**Hand-over after customer visit: panel transfer arm**

The customer rents automation to press shops. They want a four-axis palletizing arm with a boom and vacuum grippers, to lift pairs of steel door panels out of one press and lay them in the next. Units move from site to site, are run by strangers and get knocked.

**The work**
- Two panels side by side, each about 1.0 x 0.85 m and up to 6 kg. Their window frames rise 190 mm above the pick-up areas. Hold them with a safety factor of 2 and keep them level.
- Other grippers will follow: 100 kg at the boom's far end, grippers and panels together.
- A cycle out and back in 7 s, three shifts.

**Room and reach**
- Panels are handled 1.1 to 1.7 m above the floor. Over that band the arm's tool flange must reach 2.8 m from its turning axis.
- From there the grippers go 1.5 m sideways into the press. The opening leaves 500 mm of height for boom and empty grippers.
- Presses may stand on any side, so the arm turns at least 320° in all.
- The foot fits a floor patch 1.4 m across. The unit with its stand weighs at most 3.6 t.

**Fixed interfaces**
- Tool flange to ISO 9409-1-200, as their other tools use it.
- 400 V three-phase and 6 bar air, through our separate control cabinet.
- Oil mist and hosing down: IP67 for the arm's drives and connector box.

**Rough use**
- If control fails at full speed, the arm's turn and the boom's run must end in parts that can be renewed on site.
- With the drives off, a person must be able to free each axis by hand control.
- Zero positions must be restored on site without measuring instruments.
- Grippers come off with hand tools.

Volume is 150 a year. We are heavy machine builders with foundry supply. That number justifies no press tools or injection moulds, and two fitters with a crane build each arm.

# The design

**1. Turn the press opening into a layout**

The wrist cannot enter the press. Its levelling lever stands 431 mm above the pivot and its flange 250 mm below, which is 681 mm against an opening of 500. So only a boom goes in, with a carriage that runs 170 to 1,750 mm from the flange axis, 20 mm short of its end stops.

The carriage is a U round the beam, and its crossarms leave at the height of the beam's lower half. Hung under the carriage floor they would sit 145 mm lower. From the energy chain's top to the cups' lips the boom takes 448 mm; the hung version would take 593.

**2. Put the shoulder at 2,015 mm**

The arms are 1,280 and 1,350 mm long, and the controller opens them to 160° at most. That gives 2,590 mm from shoulder to wrist, plus 300 and 280 mm of offsets. Cups at 1.7 m put the wrist pivot at 2,472 mm. Without the 1,200 mm pedestal the flange would then reach 2.57 m at most. With it, the reach is 3.13 m.

**3. Keep the elbow's drive at the shoulder**

A reducer and motor at the elbow weigh about 124 kg and add 124 x 9.81 x 1.28 = 1,560 N m to axis 2, which has no such margin (decision 5). Both drives therefore face each other in the frame's cheeks. A 530 mm crank and a drive rod move the upper arm, and a counterweight on the crank balances part of its weight. Two more parallelograms, with short sides of 425 and 545 mm, keep the wrist level without a motor.

**4. Balance axis 2 with springs**

Weight asks an estimated 10,000 N m of axis 2 at full reach. Two nested springs pull about 12.4 kN there at a lever of 287 mm, which takes off about 3,550 N m. A second counterweight at 0.8 m would need about 450 kg. Even with the balancer left out, it would use up nearly all of the mass limit and add to every swing's inertia.

**5. Match each drive to its axis**

| Axis | Available, rated / peak | What sets it |
|---|---|---|
| 1 waist | 4,900 / 12,000 N m | reducer's limit |
| 2 lower arm | 35 x 235 x 0.85 = 6,990 / 17,500 N m | 6,500 N m static |
| 3 upper arm | 6,990 / 17,500 N m | 3,600 N m static |
| 4 flange | 9.55 x 153 x 0.8 = 1,170 / 3,500 N m | inertia only, as the wrist stays level |
| 5 carriage | 16 x 7 x 0.95 / 0.0764 = 1,390 / 3,300 N | about 1,000 N rms; the belt's teeth set the peak |

- At 160°/s the boom's swing pulls the loaded carriage outward with 153 x 2.79² x 1.77 = 2,110 N.
- The reducers' own bearings are the main joint bearings. At the flange, the loaded carriage tilts with 153 x 9.81 x 1.77 = 2,660 N m. Beam and fittings bring that to an estimated 3,400 of the permitted 5,700.
- Twelve M16 join each shoulder reducer to its link: 12 x 125 kN x 0.15 x 0.11 m = 24,700 N m by friction, above the peak. Their dowels enter slots, so they do not fight the centring spigot.

**6. Choose structure that suits 150 a year**

Arms, frame, base and wrist are hollow sand castings in ductile iron, with walls of 14 mm in the lower arm and 12 in the upper. One pattern gives hubs, fork and cable pads together; a weldment would need each of them jigged and the whole stress-relieved.

The levelling rods are steel, butt-welded to their eyes. The upper one bears an estimated 31 kN on its 36 mm section, or 30 MPa from the pull alone. Its pin sees 31 kN x 28 mm = 868 N m, and its collar stays shut up to about 1,070. At 32 mm the rod's welds would cycle an estimated 35 MPa of the 41 they bear for ever; 36 mm brings them to 35 x (32 / 36)² = 28 MPa. With the upper arm at its steepest, 120°, the rod's middle passes 545 x sin 15° = 141 mm from the elbow's axis. That leaves 141 - 18 - 86 = 37 mm to the folded lower arm's fork, and about 30 to the harness clamp on it.

The beam is an aluminium extrusion. Both rail seats and their shoulders are milled in one clamping, so the rails run parallel.

**7. Let a runaway end in parts that can be renewed**

A fixed waist stop with a crush tube on each side would take (2 x 110 + 32 + 104) / 262 rad = 78° and leave only 282° of turn. So a dog pushes a slider along a T-slot, and the slider meets a tube after a full turn. A tube folds at a calculated 180 kN over 72 mm, or 13 kJ, against an estimated 11.5 kJ.

The carriage meets two 1,000 J absorbers at each end. Its own energy is 153 x 4.5² / 2 = 1,550 J. Rotor, pulleys and motor push bring that to an estimated 1,930 J.

**8. Hold the panels, and let the grippers go**

Eight 80 mm cups of 230 N give 1,840 N. At 13.8 m/s² sideways and a friction of 0.5, 12 kg ask 12 x (9.81 + 13.8 / 0.5) x 2 = 900 N with the factor of 2. That is dry sheet; oil can bring friction down to 0.1, and then they ask 3,550 N, which the cups lack. Each panel has its own ejector. One open cup would weaken all four on it, so the hose fitting at each cup holds a flow check valve, which shuts off a cup that tears or lifts; the other three then give 3 x 230 = 690 N against the panel's 450 when dry. The cups' lips hang 267 mm below the tubes that carry them, so the 190 mm window frames pass underneath. Each gripper plugs in by a 70 mm spigot, which an index plunger locates and two M20 set screws hold without play.

**9. Route cables clear of every joint**

The harness rises through the hollow waist and runs along the arms in a 34 mm sleeve, held on each side of every joint. Free loops are 1,095 mm at the shoulder, 740 at the elbow, 550 at the wrist pivot and 950 round axis 4. The carriage's hose and cable run in an energy chain beside the beam.

**Making**

- Sand-cast, then milled and bored: base, frame, shoulder covers, arms, crank, drive rod, elbow link, wrist housing; the counterweight in grey iron. Most shapes carry 1.2° of draft or more, and most machined faces 3 mm of stock or more.
- Welded S235: the pedestal, stress-relieved before its top is faced, bored and tapped.
- Turned steel: shafts, pins, sleeves and turning disc. 42CrMo4 goes where the arm's pins and shafts bend.
- Aluminium: beam, crossarms and chain trough extruded; carriage plates and clamps milled or laser-cut.
- Laser-cut sheet: covers and guards.
- Bought: servomotors with brakes and resolvers, reducers, bearings, rails, belt, absorbers, ejectors, cups, connectors.

**Assembly and service**

1. Anchor the pedestal. Build base, waist reducer and frame as one unit, set it on two guide bushes and bolt it down.
2. Lower arm and crank together between the cheeks, then push in reducers, covers and motors from outside.
3. Lay the upper arm in its fork and pass the elbow shaft through. Add drive rod, counterweight, wrist, levelling rods and balancer.
4. Clamp the harness along the arms and close the connector box.
5. Build the boom on a bench, bolt it under the flange, and add the grippers.
6. To restore a zero, push a 10 mm pin through two holes that line up; each axis has a pair.
7. Fit or remove the balancer with the lower arm upright, where its springs pull least.
8. To free an axis, prop the arm, turn the key on the cabinet and press the axis's button. The key blocks the drives and closes a contactor that shorts the windings of motors 2 and 3, since on open windings an unpropped arm would drop; only the closed contactor makes the buttons live. In a power cut a 24 V, 7 Ah standby battery in the cabinet feeds contactor and buttons: half an hour with all five brakes open takes (5 + 0.3) x 0.5 = 2.7 Ah. The controller's own release line is not on the battery and goes dead, so that the brakes shut.

**Check against the brief**

| Target | Verdict |
|---|---|
| 100 kg at the far end | not shown: axis 2's estimated 6,500 of 6,990 N m leave 7%, so the sum has to be redone with weighed parts before release |
| Two 6 kg panels, factor 2 | met dry: 1,840 N against 900; missed at 3,550 on oily sheet, which needs cups made for oil or a slower swing |
| Panels level | pitch met, as the rods match the arms' 1,280 and 1,350 mm; sideways tilt from the boom's 3,400 N m has to be worked out |
| 190 mm window frames | met: about 75 mm of room above them |
| 7 s cycle, three shifts | to be tested; drives are sized for 6 s, but reducer and rail life has to be worked out |
| 2.8 m reach, panels at 1.1 to 1.7 m | met: 3.13 m at the worst height |
| 1.5 m into the press | met: 1.75 m |
| 500 mm opening | met: 448 mm |
| 320° of turn | met: 360° |
| 1.4 m floor patch | met: 1.25 m foot |
| 3.6 t | met by estimate: 3.22 t |
| ISO 9409-1-200 | met: 11 M12 and a dowel on 200 mm, pilot 125 mm |
| 400 V and 6 bar through the cabinet | met: 73 A poles for 50 A peaks, 12 mm air hose |
| IP67, drives and connector box | to be tested |
| Runaway of waist and boom | boom missed; waist to be tested, as is changing a crush tube with the frame in place, since the reducer's flange bars the way straight up; a tube has 13 kJ for 11.5, but a swinging boom adds 2,110 x 0.05 = 105 J to the carriage's 1,930, past 2,000, so larger absorbers are needed |
| Freeing each axis | met: five guarded buttons, live while a key on the cabinet is turned; in a power cut its standby battery feeds them, 2.7 of 7 Ah in half an hour |
| Zero without instruments | met: a 10 mm pin at each axis |
| Grippers off with hand tools | met: one plunger and two set screws each |
| Moves between sites | not shown: the frame's one M20 eye bears at most 1.2 t of 3.22, so lifting points have to be added |
| 150 a year, two fitters | no press tools or moulds needed; building time to be tested |

**Trade-offs and risks**

- The boom's rails and belt lie open and need wiping in oil mist.
- Axis 4 has no mechanical stop; only the controller protects its conduit. This stays open: a stop has to be designed.
- The brake buttons need the cabinet, with its 24 V or its standby battery, and the arm must be propped before axis 2 or 3 is freed. The shorted motors are there to let an unpropped arm sink instead of dropping; how fast it sinks has to be worked out.
- The upper rod's welds cycle an estimated 28 MPa of the 41 they bear for ever, and a crack there would let the boom tip, so they need inspection, at an interval to be set before release.
- A small leak may not close a cup's flow check valve, and then weakens all four cups on the panel; that has to be tested with the ejector.
- A valve that shuts keeps the vacuum up, so the ejector's vacuum switch may not show a torn cup; the cups need a look at every change of shift, and a way to sense a shut valve is still to be found.

**Open points**

- Whether the shorted motors 2 and 3 brake an unpropped arm enough, and how fast it then sinks, has to be worked out from the resistance and inductance of their windings.
- This and the test of the flow check valves hold up the release, since each guards against a falling load or a trapped person. The cups' grip on oil, axis 2's load, the absorbers, axis 4's stop, the lifting points and the interval for inspecting the upper rod's welds hold it up too.

design.py (build123d, millimetres) builds the pieces and their assembly, and ends with product, the parts list, where each made piece names the folder of its shop programs. Its other words: bodies: what moves as one, the first standing still; joins: how the copies of a body hold; joints: a tree, each at 0 in the pose drawn; stops: copies that meet at the end of a range; loops: pins that close a linkage; couples: gears, screws, belts and cables; followers: pushed along until they touch; springs: their two ends; cables: drawn only; order: each copy with the way it comes from, and how far; show: about six seconds of the product at work; stands: false if it is held, hung or bolted down; mounted: what a wall, door or bench holds; pushed: stays until it is moved on; yearly: how many are made in a year; spec: the ratings, loads, sizes and flows of such a product; drives: what moves each axis; tools: tool points with their payload. Part 1 of 6:

FILE: design.py
"""Four-axis parallelogram robot on a pedestal, with a linear transfer boom and two suction frames."""
import functools
import math
from bisect import bisect
from itertools import accumulate
from typing import NamedTuple

from build123d import *


# ---------------------------------------------------------------- axes and links
PEDESTAL_H = 1200
SHOULDER_X, SHOULDER_Z = -300, 815
LOWER_L, UPPER_L = 1280, 1350
CRANK_L, CRANK_UP = 530, 3  # the crank and the upper arm's tail stand so many degrees above the arm's line
REAR_LEVER, REAR_LEVER_UP, LOWER_ROD_Y = 425, 23, 400  # lower levelling parallelogram
FRONT_LEVER, FRONT_LEVER_UP, UPPER_ROD_Y = 545, 135, 170  # upper levelling parallelogram
ANCHOR_UP, BALANCER_Y = 290, -270
FLANGE_X, FLANGE_Z = -280, -250
LEAN, DROP, CARRIAGE_OUT = 19, 33, 1660  # where axes 2, 3 and 5 stand
LEAN_RANGE, DROP_RANGE, CARRIAGE_RANGE = (-42, 85), (-20, 120), (150, 1770)

DRAFT = math.tan(math.radians(1.2))
STOCK = 3  # on the machined faces of castings
PRESS, SLIP = 0.06, 0.05  # added to, or taken off, a shaft
G14, G18, M16_FINE, M36_FINE = 13.16, 9.73, 15.97, 35.97  # major diameters: ISO 228 pipe threads, M16x1.5 and M36x1.5
PITCH = {3: 0.5, 4: 0.7, 5: 0.8, 6: 1, 8: 1.25, 10: 1.5, 12: 1.75, 16: 2, 20: 2.5, 24: 3, 80: 2, G14: 1.337, G18: 0.907, M16_FINE: 1.5, M36_FINE: 1.5}
CLEAR = {3: 3.4, 4: 4.5, 5: 5.5, 6: 6.6, 8: 9, 10: 11, 12: 13.5, 16: 17.5, 20: 22, 24: 26}  # ISO 273, medium
SINK = {5: (10, 5.5), 6: (11, 7), 8: (15, 9), 10: (18, 11), 12: (20, 13), 16: (26, 17)}  # counterbores for ISO 4762
UP, DOWN = (Align.CENTER, Align.CENTER, Align.MIN), (Align.CENTER, Align.CENTER, Align.MAX)
BOTH = (-1, 1)


# ---------------------------------------------------------------- features
def polar(length, angle):
    return length * math.cos(math.radians(angle)), length * math.sin(math.radians(angle))


def ring_of(pcd, count, start=0):
    return [polar(pcd / 2, start + 360 * k / count) for k in range(count)]


def corners(x, y):
    return [(x, y), (-x, y), (-x, -y), (x, -y)]


def top(z, x=0, y=0):
    return Plane((x, y, z), (1, 0, 0), (0, 0, 1))


def under(z, x=0, y=0):
    return Plane((x, y, z), (1, 0, 0), (0, 0, -1))


def side(y, x=0, z=0, way=0):
    """A face that looks along y: away from the middle, or the given way."""
    return Plane((x, y, z), (1, 0, 0), (0, math.copysign(1, way or y), 0))


def end(x, y=0, z=0, way=0):
    return Plane((x, y, z), (0, 1, 0), (math.copysign(1, way or x), 0, 0))


def radial(r, angle, z):
    """A face that looks away from the z axis."""
    return Plane((*polar(r, angle), z), (0, 0, 1), (*polar(1, angle), 0))


def aimed(plane, angle):
    """The same face, turned about its normal."""
    return Plane(plane.location * Rot(0, 0, angle))


def core_drill(d):
    return round(d - PITCH[d] + 0.001, 1)


def run_out(d):
    return 3 * PITCH[d]


def half_section(points):
    """A face from points (r, z); a third number is the radius of the arc that leads to that point, negative for a fillet."""
    edges = []
    for (r0, z0, *_), (r1, z1, *arc) in zip(points, points[1:] + points[:1]):
        a, b = Vector(r0, 0, z0), Vector(r1, 0, z1)
        crown = arc and Vector(z1 - z0, 0, r0 - r1).normalized() * arc[0] * (1 - math.sqrt(1 - ((b - a).length / 2 / arc[0]) ** 2))
        edges += [Edge.make_three_point_arc(a, (a + b) / 2 + crown, b) if arc else Edge.make_line(a, b)] if a != b else []
    return Face(Wire(edges))


def spun(points):
    return Solid.revolve(half_section(points), 360, Axis.Z)


class Holes(NamedTuple):
    """Holes that go into a face. kind: drilled, flat (a flat floor), tapped or reamed; sink: a counterbore's diameter and depth; point: the drill's angle."""
    plane: Plane
    points: list
    d: float
    depth: float
    kind: str = "drilled"
    sink: tuple = ()
    point: float = 140

    def places(self, lift=0):
        return [self.plane.location * Pos(*p, lift) for p in self.points]

    def seats(self):
        return self.places(-self.sink[1] if self.sink else 0)

    def tools(self):
        r, deep, cone = self.d / 2, self.depth, 1 / math.tan(math.radians(self.point / 2))
        mouth = [(self.sink[0] / 2, 0), (self.sink[0] / 2, -self.sink[1]), (r, -self.sink[1])] if self.sink else [(r, 0)]
        if self.kind in ("tapped", "reamed"):
            core, past = (core_drill(self.d) / 2, run_out(self.d)) if self.kind == "tapped" else (r - 0.04, 1)
            floor = [(core, -deep), (core, -deep - past), (0, -deep - past - cone * core)]
        else:
            floor = [(0, -deep - cone * r * (self.kind == "drilled"))]
        tool = spun([(0, 0), *mouth, (r, -deep), *floor])
        return [place * tool for place in self.places()]


class Spot(NamedTuple):
    """A round machined face; inner: the cored hole in its middle."""
    plane: Plane
    d: float
    inner: float = 0
    stock: float = STOCK
    points: list = [(0, 0)]

    def places(self):
        return [self.plane.location * Pos(*p) for p in self.points]

    def tools(self):
        return [place * Solid.make_cylinder(self.d / 2, self.stock + 0.5) for place in self.places()]


class Bore(NamedTuple):
    """A bore with a flat floor and a lead-in chamfer."""
    plane: Plane
    d: float
    depth: float
    cored: float = 0
    lead: float = 1

    def tools(self):
        r = self.d / 2
        return [self.plane.location * spun([(0, 0), (r + self.lead, 0), *[(r, -self.lead)] * bool(self.lead), (r, -self.depth), (0, -self.depth)])]


class Groove(NamedTuple):
    """What a disc cutter cuts from inside a bore, such as a DIN 472 circlip groove; it stands on the plane."""
    plane: Plane
    d: float
    width: float

    def tools(self):
        return [Solid.make_cylinder(self.d / 2, self.width, self.plane)]


class Slots(NamedTuple):
    """Milled slots for dowels of diameter d. They point at the pilot or dowel that centres the piece, so that they only keep it from turning."""
    plane: Plane
    points: list
    d: float
    depth: float
    toward: tuple = (0, 0)

    def outlines(self):
        ways = [(Vector(p), (Vector(self.toward) - Vector(p)).normalized() * SLOT_ROOM) for p in self.points]
        return [self.plane * belt_line([(p.X + s * way.X, p.Y + s * way.Y, (self.d + SLIP) / 2) for s in BOTH]) for p, way in ways]

    def tools(self):
        return [Solid.extrude(Face(outline), self.plane.z_dir * -self.depth) for outline in self.outlines()]


def machine(*groups):
    """Cuts features, or named sets of them, out of the part that is being built."""
    tools = [tool for group in groups for feature in (group.values() if isinstance(group, dict) else [group]) for tool in feature.tools()]
    if tools:
        add(tools, mode=Mode.SUBTRACT)


def tapped(plane, d, depth, points=((0, 0),)):
    return Holes(plane, list(points), d, depth, "tapped")


def through(plane, screw, thick, points=((0, 0),), sunk=False):
    return Holes(plane, list(points), CLEAR[screw], thick + 0.5, "drilled", SINK[screw] if sunk else ())


def reamed(plane, d, depth, points=((0, 0),)):
    return Holes(plane, list(points), d, depth, "reamed", point=118)


def dowelled(plane, dowel, points=((0, 0),)):
    """Holes for one half of a dowel (diameter, length)."""
    return reamed(plane, dowel[0], dowel[1] / 2 + 1, points)


def drilled(plane, d, depth, points=((0, 0),)):
    return Holes(plane, list(points), d, depth, point=118)


def grease_way(seat, depth):
    """A grease nipple's recess and thread in a cast face, and the way on to the bearings."""
    return {"nipple recess": drilled(seat.offset(10), 18, 10), "nipple thread": tapped(seat, G18, 8), "grease way": drilled(seat, 5, depth)}


def stepped(z, *steps, lead=0.8, inside=False):
    """The outline (r, z) of a shaft or a bore from its steps (diameter, length), with its edges chamfered. A third word marks a groove or a thread's relief."""
    way, out = 1 if inside else -1, []
    for k, (d, length, *_) in enumerate(steps):
        first, last = [not 0 <= j < len(steps) or (steps[j][0] - d) * way > (6 if steps[j][2:] else 2 * lead + 0.1) for j in (k - 1, k + 1)]
        out += [(d / 2 + way * lead, z), (d / 2, z + lead)] if first else [(d / 2, z)]
        z += length
        out += [(d / 2, z - lead), (d / 2 + way * lead, z)] if last else [(d / 2, z)]
    return out


def bored(z, *steps, lead=0.8):
    return stepped(z, *steps, lead=lead, inside=True)


class Round(NamedTuple):
    """A turned piece about z."""
    outer: list
    inner: list = []

    def section(self):
        return half_section(self.outer + (self.inner or [(0, self.outer[0][1]), (0, self.outer[-1][1])])[::-1])


def belt_line(circles, inset=0):
    """The outline that runs anticlockwise round circles (x, y, r); a negative r is a hollow."""
    wheels = [(Vector(x, y), r - inset) for x, y, r in circles]
    pairs = list(zip(wheels, wheels[1:] + wheels[:1]))
    ways = [math.degrees(math.atan2((b - a).Y, (b - a).X) - math.acos((ra - rb) / (b - a).length)) for (a, ra), (b, rb) in pairs]
    edges = []
    for ((a, ra), (b, rb)), way, onward in zip(pairs, ways, ways[1:] + ways[:1]):
        wrap = (onward - way) % 360 - 360 * (rb < 0)
        edges += [Edge.make_line(a + Vector(*polar(ra, way)), b + Vector(*polar(rb, way))), Edge.make_three_point_arc(*(b + Vector(*polar(rb, way + wrap * t)) for t in (0, 0.5, 1)))]
    return Wire(edges)


def oblong(x0, x1, y0, y1, r):
    return [(x1 - r, y1 - r, r), (x0 + r, y1 - r, r), (x0 + r, y0 + r, r), (x1 - r, y0 + r, r)]


def mirrored(half):
    """A whole outline from its half at +y."""
    return half + [(p[0], -p[1], *p[2:]) for p in half[::-1] if p[1]]


def both_sides(half):
    """A whole outline from its half at +x."""
    return half + [(-x, *rest) for x, *rest in half[::-1]]


def slab(plane, circles, below, above, edge=0, draft=DRAFT):
    """A cast slab that is drafted both ways from the plane, with round edges; a negative draft gives a window."""
    solid = Solid.make_loft([Pos(0, 0, z) * belt_line(circles, abs(z) * draft) for z in sorted({-below, 0, above})], ruled=True)
    if edge:
        solid = solid.fillet(edge, [e for e in solid.edges() if any(z and abs((e @ 0.5).Z - z) < 1e-4 for z in (-below, above))])
    return plane.location * solid


def roofed(y0, y1):
    """The room between two walls that lean in by the draft from z = 0."""
    rim = [(y1, 0), (y1 - 300 * DRAFT, 300), (y0 + 300 * DRAFT, 300), (y0, 0), (y0 + 300 * DRAFT, -300), (y1 - 300 * DRAFT, -300)]
    return Solid.extrude(Face(Wire.make_polygon([(-2000, y, z) for y, z in rim])), (4000, 0, 0))


def boss(plane, r, high, edge=4, draft=DRAFT):
    cone = Solid.make_cone(r + high * draft, r, high)
    return plane.location * cone.fillet(edge, [cone.edges().sort_by(Axis.Z)[-1]])


def barrel(x, r, ya, yb, edge=8):
    """A hub about y that lies in the parting z = 0."""
    y0, y1 = sorted((ya, yb))
    drum = Solid.make_cylinder(r, y1 - y0, Plane((x, y0, 0), (0, 0, 1), (0, 1, 0)))
    return (drum.fillet(edge, drum.edges().filter_by(GeomType.CIRCLE)) & roofed(y0, y1)).solid()


def core_bar(plane, *steps):
    """A round core from steps (diameter, from, to), with pointed prints."""
    rim = [(d / 2, z) for d, *ends in steps for z in ends]
    return plane.location * Rot(0, 0, 90) * spun([(0, rim[0][1] - rim[0][0] / 2), *rim, (0, rim[-1][1] + rim[-1][0] / 2)])


def cross_section(x, y0, y1, z0, z1, n, slope):
    """The outline across X at x. n: 2 an ellipse, 6 nearly square. Both halves lean in from z = 0 by slope, the draft."""
    y, half, edges = (y0 + y1) / 2, (y1 - y0) / 2, []
    for high in (z1, z0):
        lean = slope * abs(high)
        turns = [k * math.pi / 400 for k in range(401)]
        rise = [abs(math.sin(t)) ** (2 / n) if 0 < k < 400 else 0 for k, t in enumerate(turns)]
        fine = [Vector(x, y + (half - lean * r) * math.copysign(abs(math.cos(t)) ** (2 / n), math.cos(t)), high * r) for t, r in zip(turns, rise)]
        run = [0, *accumulate((b - a).length for a, b in zip(fine, fine[1:]))]
        spots = [(bisect(run, s := run[-1] * k / 16) - 1, s) for k in range(1, 16)]
        points = [fine[0], *(fine[i] + (fine[i + 1] - fine[i]) * ((s - run[i]) / (run[i + 1] - run[i])) for i, s in spots), fine[-1]]
        ways = [Vector(0, -lean, way * high).normalized() * (run[-1] / 16) for way in (1, -1)]
        edges.append(Edge.make_spline(points, ways, parameters=list(range(17)), scale=False))
    return Wire(edges)


def even(rows, count):
    """Rows at even steps, on curves that pass through the given ones and never overshoot them."""
    steps = [math.hypot(b[0] - a[0], max(abs(v - u) for u, v in zip(a[1:5], b[1:5]))) for a, b in zip(rows, rows[1:])]
    rates = [[(v - u) / h for u, v in zip(a, b)] for a, b, h in zip(rows, rows[1:], steps)]
    slopes = [rates[0], *([2 * p * q / (p + q) if p * q > 0 else 0 for p, q in zip(a, b)] for a, b in zip(rates, rates[1:])), rates[-1]]
    out = []
    for i in range(count):
        s, k = i * sum(steps) / (count - 1), 0
        while k < len(steps) - 1 and s > steps[k]:
            s, k = s - steps[k], k + 1
        t, h = s / steps[k], steps[k]
        out.append([(1 + 2 * t) * (1 - t) ** 2 * a + t * (1 - t) ** 2 * h * p + t * t * (3 - 2 * t) * b + t * t * (t - 1) * h * q for a, b, p, q in zip(rows[k], rows[k + 1], slopes[k], slopes[k + 1])])
    return out


def limb(rows, wall=0, at=Plane.XY, count=22):
    """A smooth cast limb along X through rows (x, y0, y1, z0, z1, n), parted at z = 0; with wall, the room inside it."""
    rows = [(x, y0 + wall, y1 - wall, z0 + wall, z1 - wall, n) for x, y0, y1, z0, z1, n in rows]
    return Solid.make_loft([at * cross_section(*r, 2 * DRAFT) for r in even(rows, count)])


class Casting(NamedTuple):
    """The outside with its machining stock, and the cores with their prints."""
    outside: Part
    cores: list = []

    def raw(self):
        return self.outside.cut(*self.cores) if self.cores else self.outside


class Bearing(NamedTuple):
    bore: float
    od: float
    width: float
    cup: float = 0  # the outer ring's width on a taper roller bearing
    clip: tuple = ()  # DIN 472: groove diameter, clip thickness
    corner: float = 1  # the inner ring's, where it meets a shoulder

    @property
    def seat(self):  # N7
        return self.od - 0.02

    @property
    def journal(self):  # m5
        return self.bore + (0.02 if self.bore > 30 else 0.012)

    @property
    def sliding_seat(self):  # G7
        return self.od + 0.04

    @property
    def sliding_journal(self):  # g6, for rings that only swing, and are clamped
        return self.bore - 0.02


class ORing(NamedTuple):
    """A face seal below z = 0: squeezed by a fifth, in a groove that it fills to three quarters."""
    bore: float
    cord: float

    def groove(self, face):
        r, half, deep = (self.bore + self.cord) / 2, 2 * self.cord / 3, 0.8 * self.cord
        return face.location * spun([(r - half, 0), (r - half, -deep), (r + half, -deep), (r + half, 0)])


class Servo(NamedTuple):
    side: float
    square: float
    length: float
    tail: float
    flange: float
    pilot: float
    pcd: float
    screw: int
    shaft: float
    out: float
    key: tuple  # DIN 6885: width, height, length
    ring: tuple = ()  # the O-ring in the flange of a motor that stands in oil
    brake: tuple = ()  # a narrower square housing round the brake: its side, and where it ends

    def bolts(self):
        return ring_of(self.pcd, 4, 45)


# bearings and drives
ELBOW_BEARING = Bearing(80, 125, 29, 22, corner=1.5)  # 32016
HUB_BEARING = Bearing(80, 140, 28.25, 22, corner=2.5)  # 30216
WRIST_BEARING = Bearing(50, 90, 21.75, 17)  # 30210
ROD_BEARING = Bearing(50, 90, 28, clip=(93.5, 3))  # 22210, sealed
LINK_BEARING = Bearing(30, 62, 25, clip=(65, 2))  # 22206, sealed
CRANK_BEARING = Bearing(260, 320, 28)  # 61852
GEAR_BEARING = Bearing(140, 175, 18)  # 61828
IDLER_BEARING = Bearing(25, 52, 15)  # 6205
MAIN_MOTOR = Servo(176, 200, 260, 150, 18, 114.3, 200, 12, 32, 80, (10, 8, 50), ORing(121, 3))
WRIST_MOTOR = Servo(120, 150, 175, 112, 12, 110, 145, 8, 22, 50, (6, 6, 28), ORing(113, 2))
BOOM_MOTOR = Servo(150, 125, 255, 128, 14, 130, 165, 10, 24, 50, (8, 7, 28), brake=(134, 228))
COVER_RING, WAIST_RING, TUBE_RING, WRIST_RING = ORing(346, 3), ORing(480, 3), ORing(146, 3), ORing(208, 2)
BOLT_RING, DRAIN_RING = ORing(20, 2), ORing(12, 2)
MOTOR_SHOULDER = 12  # from a motor's flange to the shoulder of its shaft
PILOT_D, PILOT_H = 100, 6  # the spigot that centres each driven hub
ARM_DOWEL, TOOL_DOWEL = (16, 40), (12, 24)  # ISO 2338
SLOT_ROOM = 1  # a dowel's, each way along its slot
MARK_D = 10  # each axis is mastered with a gauge pin through two reamed holes, which line up at its zero
DRAIN_D = 8
# From the deck to the boom the harness lies in a sleeve, which DIN 3015-1 clamps of group 5 grip on each side of every joint
SLEEVE_D, HARNESS_CLAMP, HARNESS_BOLTS, HARNESS_PAD = 34, (30, 71, 58), [(0, -26), (0, 26)], oblong(-19, 19, -36, 36, 6)


def clamp_threads(faces, depth=14):
    return {f"harness clamp {k + 1}": tapped(face, 6, depth, HARNESS_BOLTS) for k, face in enumerate(faces)}


# ---------------------------------------------------------------- pedestal
PEDESTAL_D, PEDESTAL_WALL, PEDESTAL_PLATE, PEDESTAL_TOP_T = 900, 15, 40, 40
PEDESTAL_TOP_STOCK = 5  # the pedestal is welded and stress-relieved first; only then is its top faced flat within 0.2, bored and tapped
FOOT_D, FOOT_BORE, TOP_BORE = 1250, 780, 560
PEDESTAL_TUBE_H = PEDESTAL_H - PEDESTAL_PLATE - PEDESTAL_TOP_T
HAND_HOLE_D, HAND_HOLE_Z = 140, 870
ANCHOR_HOLES = Holes(top(PEDESTAL_PLATE), ring_of(1100, 6, 40), 33, 55)  # for M30 floor anchors
BASE_BOLTS = mirrored([(240, 300), (165, 315), (-240, 290), (-320, 220)])
PEDESTAL_THREADS = tapped(top(PEDESTAL_TOP_T), 24, PEDESTAL_TOP_T + 7, BASE_BOLTS)
GUIDE_BUSHES, GUIDE_D, GUIDE_L = BASE_BOLTS[::4], 35, 20  # round two opposite bolts, they locate the base


def guide_seats(face, z):
    return {f"guide bush seat {k + 1}": Bore(face(z, *p), GUIDE_D, GUIDE_L / 2 + 0.5 * (face is under)) for k, p in enumerate(GUIDE_BUSHES)}


PEDESTAL_SEATS = guide_seats(top, PEDESTAL_TOP_T)


def make_pedestal_foot():
    with BuildPart() as foot:
        with BuildSketch():
            Circle(FOOT_D / 2)
            Circle(FOOT_BORE / 2, mode=Mode.SUBTRACT)
        extrude(amount=PEDESTAL_PLATE)
        machine(ANCHOR_HOLES)
    return foot.part


def make_pedestal_tube():
    with BuildPart() as tube:
        with BuildSketch():
            Circle(PEDESTAL_D / 2)
            Circle(PEDESTAL_D / 2 - PEDESTAL_WALL, mode=Mode.SUBTRACT)
        extrude(amount=PEDESTAL_TUBE_H)
        for r in (PEDESTAL_D / 2 - 2 * PEDESTAL_WALL, PEDESTAL_D / 2 + 1):  # the hand hole is cut before rolling
            with BuildSketch(side(-r, 0, HAND_HOLE_Z)):
                Ellipse(r * math.tan(HAND_HOLE_D / (PEDESTAL_D - PEDESTAL_WALL)), HAND_HOLE_D / 2)
        loft(mode=Mode.SUBTRACT)
    return tube.part


def make_pedestal_top():
    with BuildPart() as plate:
        with BuildSketch():
            Circle(PEDESTAL_D / 2)
            Circle(TOP_BORE / 2, mode=Mode.SUBTRACT)
        extrude(amount=PEDESTAL_TOP_T)
        machine(PEDESTAL_SEATS, PEDESTAL_THREADS)
    return plate.part


# ---------------------------------------------------------------- base
BASE_RIM, BASE_FOOT_H, BASE_HALF, BASE_DECK, BASE_SEAT = 6, 115, 357, 215, 250
BASE_FOOT = mirrored([(400, 335, 20), (-210, 315, 40), (-360, 190, 40)])
BASE_POCKET = mirrored([(285, 300, 20), (-195, 295, 25), (-343, 172, 25)])
BASE_COLUMN = [(0, 100), (312, 100), (296, 122), (240, 180), (227, 202), (225, 250), (220, 255), (0, 255)]
BASE_DOME = [(0, 80), (285, 80), (268, 112), (204, 175), (200, 205), (190, BASE_DECK), (56, BASE_DECK), (56, 255), (53, 285), (0, 285)]
BOX_SIDE = [(308, 14, 8), (612, 14, 8), (672.2, 224, 8), (430, 240, 10), (308, 97, 8)]
BOX_ROOM = [(336, 26, 8), (595, 26, 8), (648, 212, 8), (434, 229, 8), (336, 111, 8)]
REAR_LEAN = 16
REAR = Plane(Vector(612, 0, 14), (0, 1, 0), Vector(1, 0, 0).rotate(Axis.Y, REAR_LEAN)).location * Pos(0, 110, 8)  # the middle of the box's rear face
CONNECTOR_Y, CONNECTOR_W, BOARD_COVER_Y, BOARD_COVER_W, REAR_PLATE_H, REAR_PLATE_T, GASKET_T, REAR_LAP = -75, 190, 170, 260, 160, 3, 4, 22
GASKET_FREE, SPACER_D = 6, 10  # a spacer at each screw lets the foam be squeezed by a third
ENTRY_FACE, ENTRY_HOLE, ENTRY_LANES = end(328, 0, 52), oblong(-95, 75, -20, 20, 10), (-72, -40, 52)  # the harness leaves the connector box here
EARTH_FACE = end(328, -120, 90)
WAIST_CARRIER_D, WAIST_CARRIER_BOLTS, CABLE_TUBE_D = 380, ring_of(300, 12, 15), 120
TUBE_COLLAR_D, TUBE_COLLAR_T, CARRIER_SCREW_SEAT = 164, 5, under(BASE_DECK + 2)
BATTERY_FACE, BATTERY_SIZE, BATTERY_BOLTS, BATTERY_DOWN, BATTERY_EAR = end(328, BOARD_COVER_Y, 90), (130, 64, 36), [(-73, 0), (73, 0)], 20, 3
WAIST_DRAIN_R, WAIST_DRAIN_WAY, WAIST_DRAIN_Z = 120, 60, 232  # the oil leaves the bottom of the reducer through the column's deck
WAIST_DRAIN = radial(225, WAIST_DRAIN_WAY, WAIST_DRAIN_Z)
# Axis 1 turns a whole turn: a dog under the reducer's flange pushes a slider along a T-slot, and 1.5 degrees past the range the slider meets one of two steel tubes.
# A tube folds at 180 kN over 72 mm and takes 13 kJ; at full reach, load and speed, arm and rotor bring 8.6 kJ and the motor's push 2.9. A folded tube is renewed
WAIST_STOP_WAY, WAIST_STOP_R = 45, 262
WAIST_STOP = Rot(0, 0, WAIST_STOP_WAY)  # the slider runs along its x
SLIDER_L, SLIDER_TRAVEL, SLIDER_PLAY, SLIDER_SHOULDER, HORN_L, HORN_TOP = 80, 75, 0.6, 72, 32, 109
CRUSH_D, CRUSH_WALL, CRUSH_L, CRUSH_Z, CRUSH_PIN, CRUSH_PIN_IN = 45, 4, 110, 265, (10, 100), 12  # the first fold starts at the pin's hole
TRACK_FLOOR, TRACK_TOP, TRACK_NECK, TRACK_W, TRACK_H, TRACK_HALF, TRACK_END = 218, 255, 48, 68, 16, 105, SLIDER_TRAVEL + SLIDER_L / 2 + CRUSH_L
HOUSING_IN, HOUSING_OUT, HOUSING_END, HOUSING_TOP, HOUSING_WALL = 200, 314, TRACK_END + 25, 296, 18
CRUSH_POCKETS = [oblong(*sorted((s * TRACK_HALF, s * TRACK_END)), WAIST_STOP_R - TRACK_W / 2, WAIST_STOP_R + TRACK_W / 2, 11) for s in BOTH]
TRACK = oblong(-TRACK_HALF - 20, TRACK_HALF + 20, WAIST_STOP_R - TRACK_NECK / 2, WAIST_STOP_R + TRACK_NECK / 2, 11)
WAIST_MARK = (16, 317)  # the gauge pin drops through the frame's deck into the stop's housing


def rear_screws(width):
    return corners(width / 2 - 10, REAR_PLATE_H / 2 - 10) + [(0, s * (REAR_PLATE_H / 2 - 10)) for s in BOTH]


BASE_UNDER = {"feet": Spot(under(0), 80, points=BASE_BOLTS), **guide_seats(under, 0)}
BASE_INSIDE = {"carrier screw seats": Spot(CARRIER_SCREW_SEAT, 36, stock=2, points=WAIST_CARRIER_BOLTS)}
BASE_TOP = {"reducer seat": Bore(top(BASE_SEAT + 5), WAIST_CARRIER_D, 5, 104), "collar recess": Bore(top(BASE_SEAT), TUBE_COLLAR_D + 1, TUBE_COLLAR_T, 104, 0),
            "cable tube seat": Bore(top(BASE_SEAT - TUBE_COLLAR_T), CABLE_TUBE_D, BASE_SEAT - TUBE_COLLAR_T - BASE_DECK + 1, 108), "bolt seats": Spot(top(BASE_FOOT_H - STOCK), 50, points=BASE_BOLTS)}
BASE_HOLES = {"foot bolts": through(top(BASE_FOOT_H - STOCK), 24, BASE_FOOT_H + 8, BASE_BOLTS), "carrier bolts": through(top(BASE_SEAT), 16, 42, WAIST_CARRIER_BOLTS),
              "connector plate": tapped(Plane(REAR * Pos(CONNECTOR_Y, 0)), 6, 11, rear_screws(CONNECTOR_W)), "board cover": tapped(Plane(REAR * Pos(BOARD_COVER_Y, 0)), 6, 11, rear_screws(BOARD_COVER_W)),
              "earth screw": tapped(EARTH_FACE, 6, 13), "battery screws": tapped(BATTERY_FACE, 6, 12, BATTERY_BOLTS), "mastering hole": reamed(top(HOUSING_TOP), MARK_D, 20, [WAIST_MARK]),
              "crush tube pins": drilled(Plane(WAIST_STOP * side(HOUSING_OUT + 2, 0, CRUSH_Z).location), CRUSH_PIN[0], HOUSING_OUT - HOUSING_IN + 5, [(s * (TRACK_END - CRUSH_PIN_IN), 0) for s in BOTH]),
              "drain plug": tapped(WAIST_DRAIN.offset(2), G14, 15),
              "drain": drilled(WAIST_DRAIN, DRAIN_D, 106), "sump": drilled(top(BASE_SEAT), DRAIN_D, BASE_SEAT - WAIST_DRAIN_Z + 2, [polar(WAIST_DRAIN_R, WAIST_DRAIN_WAY)])}


@functools.cache
def base_casting():
    rim = top(BASE_RIM)
    with BuildPart() as outside:
        extrude(Plane.XZ * Face(belt_line(BOX_SIDE)), 400, both=True)
        add(slab(rim, oblong(290, 612, -380, 380, 5), 0, 12))
        add(rim.location * roofed(-BASE_HALF, BASE_HALF), mode=Mode.INTERSECT)
        add(slab(rim, BASE_FOOT, 0, BASE_FOOT_H - BASE_RIM, 10))
        revolve(half_section(BASE_COLUMN))
        add([boss(top(100, -175, s * 175), 52, 145, 20, 0.36) for s in BOTH])  # buttresses
        add([boss(top(100, 190, s * 130), 20, 135, 10, 0.42) for s in BOTH])
        with Locations(WAIST_STOP):
            add(slab(top(TRACK_TOP), oblong(-HOUSING_END, HOUSING_END, HOUSING_IN, HOUSING_OUT, 12), TRACK_TOP - BASE_RIM, 0, draft=-DRAFT))
            add([slab(top(TRACK_TOP), oblong(*sorted((s * (TRACK_HALF + 15), s * HOUSING_END)), HOUSING_IN, HOUSING_OUT, 12), 0, HOUSING_TOP - TRACK_TOP, 3) for s in BOTH])
            add([slab(top(TRACK_FLOOR + STOCK), [(x, y, r - 5) for x, y, r in pocket], 0, 90, draft=-DRAFT) for pocket in (TRACK, *CRUSH_POCKETS)], mode=Mode.SUBTRACT)
        add([boss(under(BASE_RIM, *p), 31, BASE_RIM + STOCK, 1) for p in BASE_BOLTS])  # feet
    with BuildPart() as room:
        add(slab(rim, BASE_POCKET, 32, 80, 12))
        revolve(half_section(BASE_DOME))
        add([boss(top(80, -165, s * 165), 20, 125, 10, 0.3) for s in BOTH])
        with Locations(WAIST_STOP):  # three bays, with ribs between them
            for x0, x1, y0 in ((-70, 70, 150), *((*sorted((s * (70 + HOUSING_WALL), s * (HOUSING_END - 12))), HOUSING_IN + 14) for s in BOTH)):
                add(slab(rim, oblong(x0, x1, y0, HOUSING_OUT - 12, 16), 32, TRACK_FLOOR - 22 - BASE_RIM, 10))
        add([Solid.make_cone(33, 39, 140, top(-STOCK, *p)) for p in BASE_BOLTS], mode=Mode.SUBTRACT)  # bolt bosses
        extrude(Plane.XZ * Face(belt_line(BOX_ROOM)), BASE_HALF - 17, both=True)
        extrude(ENTRY_FACE * Face(belt_line(ENTRY_HOLE)), 40, both=True)
        with BuildSketch(Plane(REAR)):
            for y, width in ((CONNECTOR_Y, CONNECTOR_W), (BOARD_COVER_Y, BOARD_COVER_W)):
                with Locations((y, 0)):
                    RectangleRounded(width - 2 * REAR_LAP, REAR_PLATE_H - 2 * REAR_LAP, 10)
        extrude(amount=30, both=True)
    return Casting(outside.part, [room.part])


def make_base():
    with BuildPart() as base:
        add(base_casting().raw())
        with BuildSketch(Plane(WAIST_STOP).offset(TRACK_FLOOR)):
            add([Face(belt_line(pocket)) for pocket in (TRACK, *CRUSH_POCKETS)])
        extrude(amount=HOUSING_TOP - TRACK_FLOOR, mode=Mode.SUBTRACT)
        with Locations(WAIST_STOP * Pos(0, WAIST_STOP_R, TRACK_FLOOR)):
            Box(2 * TRACK_HALF + 40, TRACK_W, TRACK_H, align=UP, mode=Mode.SUBTRACT)
        machine(BASE_UNDER, BASE_INSIDE, BASE_TOP, BASE_HOLES)
    return base.part


WAIST_FLANGE_Z, WAIST_SCREW_SEAT, WAIST_SCREWS, WAIST_SCREW_SLOT = 330, 372, 24, 25
DOG_Z, DOG_OUTLINE, TONGUE_H = 302, oblong(-52, 52, WAIST_STOP_R - 24, WAIST_STOP_R + 22, 12), 20  # its tongues key it into two screw pockets of the flange: 200 MPa in shear
DOG_WAYS = [90 + s * 180 / WAIST_SCREWS for s in BOTH]
DOG_TONGUES = [[(*polar(WAIST_STOP_R + out, way), WAIST_SCREW_SLOT / 2 - 0.1) for out in (0, 9)] for way in DOG_WAYS]
DOG_HOLES = {"screws": through(under(DOG_Z), 12, WAIST_FLANGE_Z + TONGUE_H - DOG_Z, [polar(WAIST_STOP_R, -way) for way in DOG_WAYS], True)}
SLIDER_OUTLINE = both_sides([(SLIDER_L / 2 - 2, 2, 2), (SLIDER_L / 2 - 2, SLIDER_SHOULDER - 2, 2), (HORN_L / 2 + 11, SLIDER_SHOULDER + 11, -11), (HORN_L / 2 - 2, HORN_TOP - 2, 2)])
SLIDER_HALF, SLIDER_NECK_HALF, SLIDER_FOOT_TOP = (TRACK_W - 2 * SLIDER_PLAY) / 2, (TRACK_NECK - SLIDER_PLAY) / 2, TRACK_H - SLIDER_PLAY
CRUSH_PIN_HOLE = drilled(side(CRUSH_D / 2, 0, CRUSH_PIN_IN), CRUSH_PIN[0], CRUSH_D + 1)


def make_stop_dog():
    with BuildPart() as dog:
        extrude(top(DOG_Z) * Face(belt_line(DOG_OUTLINE)), WAIST_FLANGE_Z - DOG_Z)
        for tongue in DOG_TONGUES:
            extrude(top(WAIST_FLANGE_Z) * Face(belt_line(tongue)), TONGUE_H)
        machine(DOG_HOLES)
    return dog.part


def make_stop_slider():
    with BuildPart() as slider:
        extrude(Face(belt_line(SLIDER_OUTLINE)), SLIDER_HALF, both=True)
        with Locations(*[(0, SLIDER_FOOT_TOP, s * SLIDER_HALF) for s in BOTH]):
            Box(SLIDER_L, HORN_TOP, 2 * (SLIDER_HALF - SLIDER_NECK_HALF), align=(Align.CENTER, Align.MIN, Align.CENTER), mode=Mode.SUBTRACT)
    return slider.part


def make_crush_tube():
    with BuildPart() as tube:
        add(bar(CRUSH_D, CRUSH_L, CRUSH_D - 2 * CRUSH_WALL))
        machine(CRUSH_PIN_HOLE)
    return tube.part


SOCKETS, POWER_SOCKET_D, SOCKET_D, AIR_INLET, AIR_INLET_D = [(-30, 15), (48, 32), (48, -14)], 63, 32, (-50, -40), 20
EARTH_STUD_AT, STUD_SEAL_T = (0, -40), 1  # the plate is masked bare round its earth stud
BUTTONS, BUTTON_D = [(-80 + 40 * k, 42) for k in range(5)], 16
BUTTON_GUARD_H, BUTTON_GUARD_T, FINGER_D = 56, 10, 23  # the buttons lie 4.5 below the guard's face
BOARD_W, BOARD_H, BOARD_T, STANDOFF_H = 96, 76, 1.6, 13
STANDOFF_D = 5.4  # clinched flush into the cover
BOARD_HOLES, BOARDS = corners(BOARD_W / 2 - 5, BOARD_H / 2 - 5), [(-52, -14), (52, -14)]
MEASUREMENT_PLUGS = [(s * 42, y) for s in BOTH for y in (-17, 0, 17)] + [(-32, 32)]  # five resolvers, the link to the controller, and the battery
BRAKE_PLUGS = [(-40, 0), (40, 0), (-22, 31)]  # supply, brakes, buttons


def rear_plate(width, thick, holes=(), gasket=False):
    with BuildPart() as plate:
        with BuildSketch():
            RectangleRounded(width, REAR_PLATE_H, 8)
            for points, d in ((rear_screws(width), SPACER_D - 0.4 if gasket else CLEAR[6]), *holes):
                with Locations(*points):
                    Circle(d / 2, mode=Mode.SUBTRACT)
            if gasket:
                RectangleRounded(width - 2 * REAR_LAP, REAR_PLATE_H - 2 * REAR_LAP, 10, mode=Mode.SUBTRACT)
        extrude(amount=thick)
    return plate.part


def make_connector_plate():
    return rear_plate(CONNECTOR_W, REAR_PLATE_T, [(SOCKETS[:1], POWER_SOCKET_D + 0.4), (SOCKETS[1:], SOCKET_D + 0.4), ([AIR_INLET], AIR_INLET_D + 0.4), ([EARTH_STUD_AT], CLEAR[6])])


def make_board_cover():
    return rear_plate(BOARD_COVER_W, REAR_PLATE_T, [(BUTTONS, BUTTON_D + 0.4), ([(x + u, y + v) for x, y in BOARDS for u, v in BOARD_HOLES], STANDOFF_D)])


BUTTON_GUARD_SCREWS, BOARD_COVER_SCREWS = [[p for p in rear_screws(BOARD_COVER_W) if s * p[1] > 0] for s in (1, -1)]


def make_button_guard():
    with BuildPart() as guard:
        with BuildSketch():
            with Locations((0, (REAR_PLATE_H - BUTTON_GUARD_H) / 2)):
                RectangleRounded(BOARD_COVER_W, BUTTON_GUARD_H, 8)
            for points, d in ((BUTTONS, FINGER_D), (BUTTON_GUARD_SCREWS, 7.5)):
                with Locations(*points):
                    Circle(d / 2, mode=Mode.SUBTRACT)
        extrude(amount=BUTTON_GUARD_T)
    return guard.part


def make_connector_gasket():
    return rear_plate(CONNECTOR_W, GASKET_FREE, gasket=True)


def make_cover_gasket():
    return rear_plate(BOARD_COVER_W, GASKET_FREE, gasket=True)


def bare_board():
    with BuildPart() as board:
        with BuildSketch():
            Rectangle(BOARD_W, BOARD_H)
            with Locations(*BOARD_HOLES):
                Circle(1.6, mode=Mode.SUBTRACT)
        extrude(amount=BOARD_T)
    return board.part


def make_measurement_board():
    return bare_board()


def make_brake_board():
    return bare_board()


# ---------------------------------------------------------------- waist gearing
WAIST_MODULE, PINION_TEETH, CENTRE_TEETH, BACKLASH, WAIST_RATIO = 2.5, 23, 129, 0.15, 37.34
WAIST_MOTOR_WAY = -63
WAIST_MOTOR_AT = polar(WAIST_MODULE * (PINION_TEETH + CENTRE_TEETH) / 2, WAIST_MOTOR_WAY)
PINION_FACE, PINION_L = 30, 70
WAIST_PINION = Round(stepped(0, (WAIST_MODULE * (PINION_TEETH + 2), PINION_FACE), (48, PINION_L - PINION_FACE)), bored(0, (MAIN_MOTOR.shaft, PINION_L)))
# the tube's collar is shut in under the reducer, whose O-ring seals on it and keeps it from turning
CABLE_TUBE = Round(stepped(BASE_DECK, (CABLE_TUBE_D - 0.3, BASE_SEAT - TUBE_COLLAR_T - BASE_DECK), (TUBE_COLLAR_D, TUBE_COLLAR_T), (CABLE_TUBE_D, 275)), [(53, BASE_DECK), (53, 525)])


def key_top(motor):
    """How far a hub's keyway reaches from the axis."""
    return motor.shaft / 2 + {10: 3.3, 8: 3.3, 6: 2.8}[motor.key[0]]


def keyway(motor, z0, z1):
    with Locations((0, 0, z0)):
        Box(key_top(motor), motor.key[0], z1 - z0, align=(Align.MIN, Align.CENTER, Align.MIN), mode=Mode.SUBTRACT)


def gear_outline(teeth):
    """A 20 degree involute spur gear with a tooth on +x."""
    pitch = WAIST_MODULE * teeth / 2
    base, root, tip = pitch * math.cos(math.radians(20)), pitch - 1.25 * WAIST_MODULE, pitch + WAIST_MODULE
    involute = lambda r: math.tan(math.acos(base / r)) - math.acos(base / r)
    half = lambda r: math.degrees((math.pi * WAIST_MODULE / 2 - BACKLASH) / (2 * pitch) + involute(pitch) - involute(max(r, base)))
    radii, edges = (max(root, base), pitch, tip), []
    for k in range(teeth):
        way, step = 360 * k / teeth, 360 / teeth
        spot = lambda r, s: polar(r, way + s * half(r))
        for s in BOTH:
            edges += [Edge.make_three_point_arc(*(spot(r, s) for r in radii))] + ([Edge.make_line(spot(root, s), spot(base, s))] if root < base else [])
        edges += [Edge.make_three_point_arc(*(spot(tip, s) for s in (-1, 0, 1))), Edge.make_three_point_arc(spot(root, 1), polar(root, way + step / 2), polar(root, way + step - half(root)))]
    return Face(Wire(edges))


def make_waist_pinion():
    with BuildPart() as pinion:
        extrude(gear_outline(PINION_TEETH), PINION_L, dir=(0, 0, 1))
        revolve(WAIST_PINION.section(), mode=Mode.INTERSECT)
        keyway(MAIN_MOTOR, 0, PINION_L)
    return pinion.part


def turned(shape, *features):
    with BuildPart() as piece:
        revolve(shape.section())
        machine(*features)
    return piece.part


def make_cable_tube():
    return turned(CABLE_TUBE)


# ---------------------------------------------------------------- turning frame, in the base's coordinates
FRAME_SEAT, PLATFORM_UNDER, FRAME_PARTING, GEAR_ROOF, DECK, DECK_PAD, PLATFORM_R = 400, 412, 440, 472, 510, 515, 340
WAIST_SCREWS_FROM = WAIST_STOP_WAY + 180 + DOG_WAYS[0]  # the first two hold the stop dog
WAIST_CASE_D, WAIST_CASE_BOLTS = 460, ring_of(2 * WAIST_STOP_R, WAIST_SCREWS, WAIST_SCREWS_FROM)
CHEEK_IN, CHEEK_MID, EAR_FACE, CHEEK_FACE, BARREL_R = 180, 208, 240, 265, 215
ARM_CASE_D, ARM_CASE_BOLTS, ARM_CARRIER_BOLTS = 340, ring_of(372, 16, 11.25), ring_of(220, 12, 15)
ARM_CARRIER_DOWELS = ring_of(152, 2, 15)
# from a levelling rod's middle to its pin's boss; the pressed shank; and from the boss's face to the head of the M16 that draws the pin's collar on to it:
# its 100 kN keep the collar shut up to 1070 N m, and 30 kN in the rod give 840
LINK_GAP, PIN_SHANK, PIN_SHANK_D, PIN_SCREW_SEAT = 28, 40, 40, 54
REAR_PIVOT, FRONT_PIVOT = polar(REAR_LEVER, REAR_LEVER_UP), polar(FRONT_LEVER, FRONT_LEVER_UP)
ROD_EAR = (SHOULDER_X + REAR_PIVOT[0], SHOULDER_Z + REAR_PIVOT[1])
ARM_STOPS = [(SHOULDER_X + x, SHOULDER_Z + z) for x, z in (polar(290, 18), polar(290, 205))]  # the lower arm meets their sleeves 2 degrees past its range
ARM_STOP_D, ARM_STOP_FACE, ARM_STOP_END, ARM_SLEEVE_D, ARM_SLEEVE_BORE, ARM_SLEEVE_L = 50, 234, 92, 70, 46, 60
LOWER_MARK, CRANK_MARK = (235, 70), (290, -3)  # on the lower arm; radius and angle about axis 3
PLATFORM_BOSS, RIM_THREAD = side(-358, -150, 465), radial(PLATFORM_R, -76, FRAME_PARTING)
PLATFORM = [(0, 0, PLATFORM_R), (210, 270, 36), (0, 0, PLATFORM_R), (-392, 226, 40), (-392, -226, 40)]
LEFT_CHEEK = [(-125, 490, 30), (SHOULDER_X, SHOULDER_Z, 208), (SHOULDER_X, SHOULDER_Z + ANCHOR_UP, 60), (-405, 1060, 45), (SHOULDER_X, SHOULDER_Z, 208), (-385, 490, 30)]
RIGHT_CHEEK = [(20, 490, 30), (260, 740, -200), (*ROD_EAR, 66), (-60, 1240, -220), (-320, 1080, 50), (SHOULDER_X, SHOULDER_Z, 208), (-585, 825, -60), (*ARM_STOPS[1], 58), (-385, 490, 30)]
CHEEK_RIBS = [[(-398, 1022, 8), (-375, 975, 8)], [(-335, 1095, 8), (-255, 1000, 8)]]
DECK_BUFFERS, DECK_PLUGS = [(295, -55), (295, 55)], [(165, 105), (190, 10)]  # the counterweight meets the buffers 3 degrees past the range
DECK_CLAMP, DECK_CLIPS = aimed(top(DECK, -230), 180), [Plane((-73, -200, DECK), (0, -1, 0), (0, 0, 1)), Plane((113, 215, DECK), (0, 1, 0), (0, 0, 1))]
GEAR_ROOM = [(0, 385), (222, 385), (226, FRAME_SEAT - 4), (226, GEAR_ROOF - 4), (222, GEAR_ROOF), (64, GEAR_ROOF), (64, 545), (0, 545)]
GATE_FLAT, GATE_TOP = 3, 470  # the gate is dressed off to a flat
WAIST_MOTOR_PAD, ANCHOR_FACE, ROD_EAR_FACE = top(DECK_PAD, *WAIST_MOTOR_AT), side(-EAR_FACE, SHOULDER_X, SHOULDER_Z + ANCHOR_UP), side(LOWER_ROD_Y - LINK_GAP, *ROD_EAR)


def pin_screw_way(face, thick, seat=PIN_SCREW_SEAT):
    """The hole for a link pin's screw, from the back of a boss that is so thick."""
    back = Plane(face.offset(-thick).origin, face.x_dir, -face.z_dir)
    return Holes(back, [(0, 0)], CLEAR[16], thick - PIN_SHANK, "drilled", (SINK[16][0], thick - seat))


def cheek_seat(way):
    face = side(way * CHEEK_FACE, SHOULDER_X, SHOULDER_Z)
    return {"reducer face": Spot(face, 2 * BARREL_R + 6, ARM_CASE_D - 12), "reducer seat": Bore(face, ARM_CASE_D, 30, ARM_CASE_D - 8), "reducer bolts": tapped(face, 12, 26, ARM_CASE_BOLTS)}


# the centre gear's bearing comes pressed on its gear; the outer ring, whose load stands still, slides into the frame
FRAME_UNDER = {"reducer face": Spot(under(FRAME_SEAT), 590, WAIST_CASE_D - 12), "reducer seat": Bore(under(FRAME_SEAT), WAIST_CASE_D, 14, WAIST_CASE_D - 8), "reducer bolts": tapped(under(FRAME_SEAT), 12, 28, WAIST_CASE_BOLTS),
               "gear bearing seat": Bore(under(GEAR_ROOF), GEAR_BEARING.sliding_seat, GEAR_BEARING.width, 128), "room over the inner ring": Bore(under(GEAR_ROOF + GEAR_BEARING.width), 167, 2, 128, 0)}
FRAME_TOP = {"motor pad": Spot(WAIST_MOTOR_PAD, 250), "seal boss": Spot(top(DECK_PAD), 190, 124), "motor seat": Bore(WAIST_MOTOR_PAD, MAIN_MOTOR.pilot, 8), "pinion way": Bore(WAIST_MOTOR_PAD.offset(-8), 68, 40, lead=0),
             "seal seat": Bore(top(DECK_PAD), 150, 12, 128), "buffer seats": Spot(top(DECK - 1), 46, stock=1, points=DECK_BUFFERS + DECK_PLUGS)}
FRAME_LEFT = {**cheek_seat(-1), "anchor face": Spot(ANCHOR_FACE, 104), "anchor bore": Bore(ANCHOR_FACE, ROD_BEARING.bore, EAR_FACE - CHEEK_IN + 1),
              "rod pin screw": pin_screw_way(ROD_EAR_FACE, LOWER_ROD_Y - LINK_GAP - CHEEK_IN, PIN_SCREW_SEAT + 120)}

FRAME_RIGHT = {**cheek_seat(1), "rod ear face": Spot(ROD_EAR_FACE, 90), "rod pin bore": Bore(ROD_EAR_FACE, PIN_SHANK_D, PIN_SHANK + 3),
               "stop pin seats": Spot(side(ARM_STOP_FACE), 62, stock=2, points=[(x, -z) for x, z in ARM_STOPS]),
               **{f"stop pin bore {k + 1}": Bore(side(ARM_STOP_FACE, *p), ARM_STOP_D, ARM_STOP_FACE - CHEEK_IN + 1) for k, p in enumerate(ARM_STOPS)}}
FRAME_HOLES = {"motor screws": tapped(WAIST_MOTOR_PAD, 12, 24, MAIN_MOTOR.bolts()), "buffers": tapped(top(DECK - 1), 8, 22, DECK_BUFFERS), "oil plugs": tapped(top(DECK - 1), G14, 40, DECK_PLUGS),
               **{f"clip {k + 1}": tapped(clip, 6, 14) for k, clip in enumerate(DECK_CLIPS)}, **clamp_threads([DECK_CLAMP]), "lifting eye": tapped(PLATFORM_BOSS, 20, 32), "user's thread": tapped(RIM_THREAD, 16, 26),
               "axis 1 mastering hole": reamed(under(PLATFORM_UNDER, *WAIST_MARK), MARK_D, 50), "way for the gauge pin": drilled(top(DECK, *WAIST_MARK), MARK_D + 1, 48),
               "axis 2 mastering hole": reamed(side(-EAR_FACE, SHOULDER_X - LOWER_MARK[1], SHOULDER_Z + LOWER_MARK[0]), MARK_D, 62),
               "axis 3 mastering hole": reamed(side(EAR_FACE, SHOULDER_X, SHOULDER_Z), MARK_D, 62, [polar(CRANK_MARK[0], -CRANK_MARK[1])])}


@functools.cache
def frame_casting():
    with BuildPart() as outside:
        add(slab(top(FRAME_PARTING), PLATFORM, FRAME_PARTING - PLATFORM_UNDER, DECK - FRAME_PARTING, 14))
        add(boss(under(FRAME_PARTING), 290, FRAME_PARTING - FRAME_SEAT + STOCK, 2))
        add(slab(top(DECK - 20, *WAIST_MOTOR_AT), oblong(-91, 91, -91, 91, 22), 0, DECK_PAD + STOCK - DECK + 20))
        add(boss(top(DECK - 20), 90, DECK_PAD + STOCK - DECK + 20, 1))
        add(boss(PLATFORM_BOSS.offset(-68), 20, 68))
        add([slab(side(CHEEK_MID, way=-1), rib, 0, CHEEK_MID - CHEEK_IN + 10, 4) for rib in CHEEK_RIBS])
        for way, outline in ((-1, LEFT_CHEEK), (1, RIGHT_CHEEK)):
            add(slab(Plane.XZ.offset(-way * CHEEK_MID), outline, CHEEK_MID - CHEEK_IN, CHEEK_MID - CHEEK_IN, 12))
            axis = side(0, SHOULDER_X, SHOULDER_Z, way)
            add(axis.location * spun([(0, CHEEK_IN - 4), (BARREL_R - 6, CHEEK_IN - 4), (BARREL_R, CHEEK_IN + 2), (BARREL_R + 1, CHEEK_MID), (BARREL_R, CHEEK_FACE + STOCK), (0, CHEEK_FACE + STOCK)]))
            add(Solid.make_cylinder(ARM_CASE_D / 2 - 4, 300, axis), mode=Mode.SUBTRACT)
        add(boss(ANCHOR_FACE.offset(-20), 46, 20 + STOCK, 1))
        add(boss(side(CHEEK_MID, *ROD_EAR), 34, LOWER_ROD_Y - LINK_GAP + STOCK - CHEEK_MID, 2, 0.03))
    pocket = slab(top(FRAME_PARTING), [(x, y, r - 22) for x, y, r in PLATFORM], 65, 40, 8) - Solid.make_cylinder(294, 100, top(FRAME_SEAT - STOCK))
    web = Solid.make_cylinder(30, DECK - PLATFORM_UNDER, top(PLATFORM_UNDER, *WAIST_MARK))  # round the mastering hole
    return Casting(outside.part, [pocket - web + spun(GEAR_ROOM)])


def make_frame():
    with BuildPart() as frame:
        add(frame_casting().raw())
        machine(FRAME_UNDER, FRAME_TOP, FRAME_LEFT, FRAME_RIGHT, FRAME_HOLES)
        with Locations((PLATFORM_R - GATE_FLAT + 10, 0, GATE_TOP)):
            Box(20, 120, 100, align=DOWN, mode=Mode.SUBTRACT)
    return frame.part


ARM_STOP_PIN = Round(stepped(ARM_STOP_END, (ARM_SLEEVE_BORE, CHEEK_IN - ARM_STOP_END), (ARM_STOP_D + PRESS, ARM_STOP_FACE - CHEEK_IN), (58, 6)))


def make_arm_stop_pin():
    return turned(ARM_STOP_PIN)


# the shoulder cover stands on the reducer's flange at z = 0
ARM_FLANGE_D, ARM_FLANGE_T, COVER_H, COVER_PAD, COVER_SKIRT = 395, 30, 30, 38, 29
COVER_SECTION = [(53, COVER_PAD + STOCK), (124, COVER_PAD + STOCK), (134, 27), (160, 27), (166, COVER_H), (205, COVER_H), (211, 27.5), (214, 21), (BARREL_R + 0.5, -COVER_SKIRT - STOCK),
                 (194.5, -COVER_SKIRT - STOCK), (193.5, -STOCK), (169, -STOCK), (160, 14), (130, 14), (122, 7), (54, 7)]  # thick enough to keep the motor's threads out of the oil
COVER_INSIDE = {"rim": Spot(under(-COVER_SKIRT), 436, 384), "flange seat": Bore(under(-COVER_SKIRT), ARM_FLANGE_D, COVER_SKIRT, 330)}
COVER_OUTSIDE = {"motor pad": Spot(top(COVER_PAD), 264, 102), "motor seat": Bore(top(COVER_PAD), MAIN_MOTOR.pilot, 32, 106), "motor screws": tapped(top(COVER_PAD), 12, 20, MAIN_MOTOR.bolts()),
                 "cover screws": through(top(COVER_H), 12, COVER_H, ARM_CASE_BOLTS, True), "plug seats": Spot(top(26), 24, stock=1, points=ring_of(294, 2, 90)), "oil plugs": tapped(top(26), G14, 15, ring_of(294, 2, 90))}


def shoulder_cover_casting():
    (bore, high), (mouth, low) = COVER_SECTION[0], COVER_SECTION[9]
    return Casting(spun([(0, high), *COVER_SECTION[1:9], (0, low)]), [spun([(0, low - 25), (mouth - 3, low - 25), *COVER_SECTION[9:], (bore, high), (bore - 3, high + 25), (0, high + 25)])])


def make_shoulder_cover():
    with BuildPart() as cover:
        revolve(half_section(COVER_SECTION))
        machine(COVER_INSIDE, COVER_OUTSIDE)
    return cover.part


# ---------------------------------------------------------------- lower arm: x from axis 2 to the elbow, z to the front
HUB_FACE, HUB_R, LEG_IN, FORK_FACE, FORK_R, FORK_IN, LOWER_WALL = 165, 190, 95, 155, 86, 101, 14
LOWER_ROWS = [(-40, -157, 157, -168, 168, 6), (60, -157, 157, -166, 166, 6), (190, -156, 156, -122, 122, 5.5), (320, -146, 132, -90, 92, 5), (460, -132, 104, -85, 88, 4.5), (700, -126, 94, -80, 84, 4.5),
              (930, -126, 96, -76, 80, 4.5), (1070, -140, 128, -74, 76, 5), (1180, -148, 148, -72, 72, 6), (1295, -148, 148, -70, 70, 6)]
LOWER_CROTCH, UPPER_CROTCH = 335, 1125
ARM_COVER_FACE, ARM_COVER_T, ARM_COVER, ARM_WINDOW, ARM_COVER_SCREWS = under(-82, 955, 0), 2, [(-32, 0, 46), (32, 0, 46)], [(-20, 0, 38), (20, 0, 38)], [(-68, 0), (68, 0)]
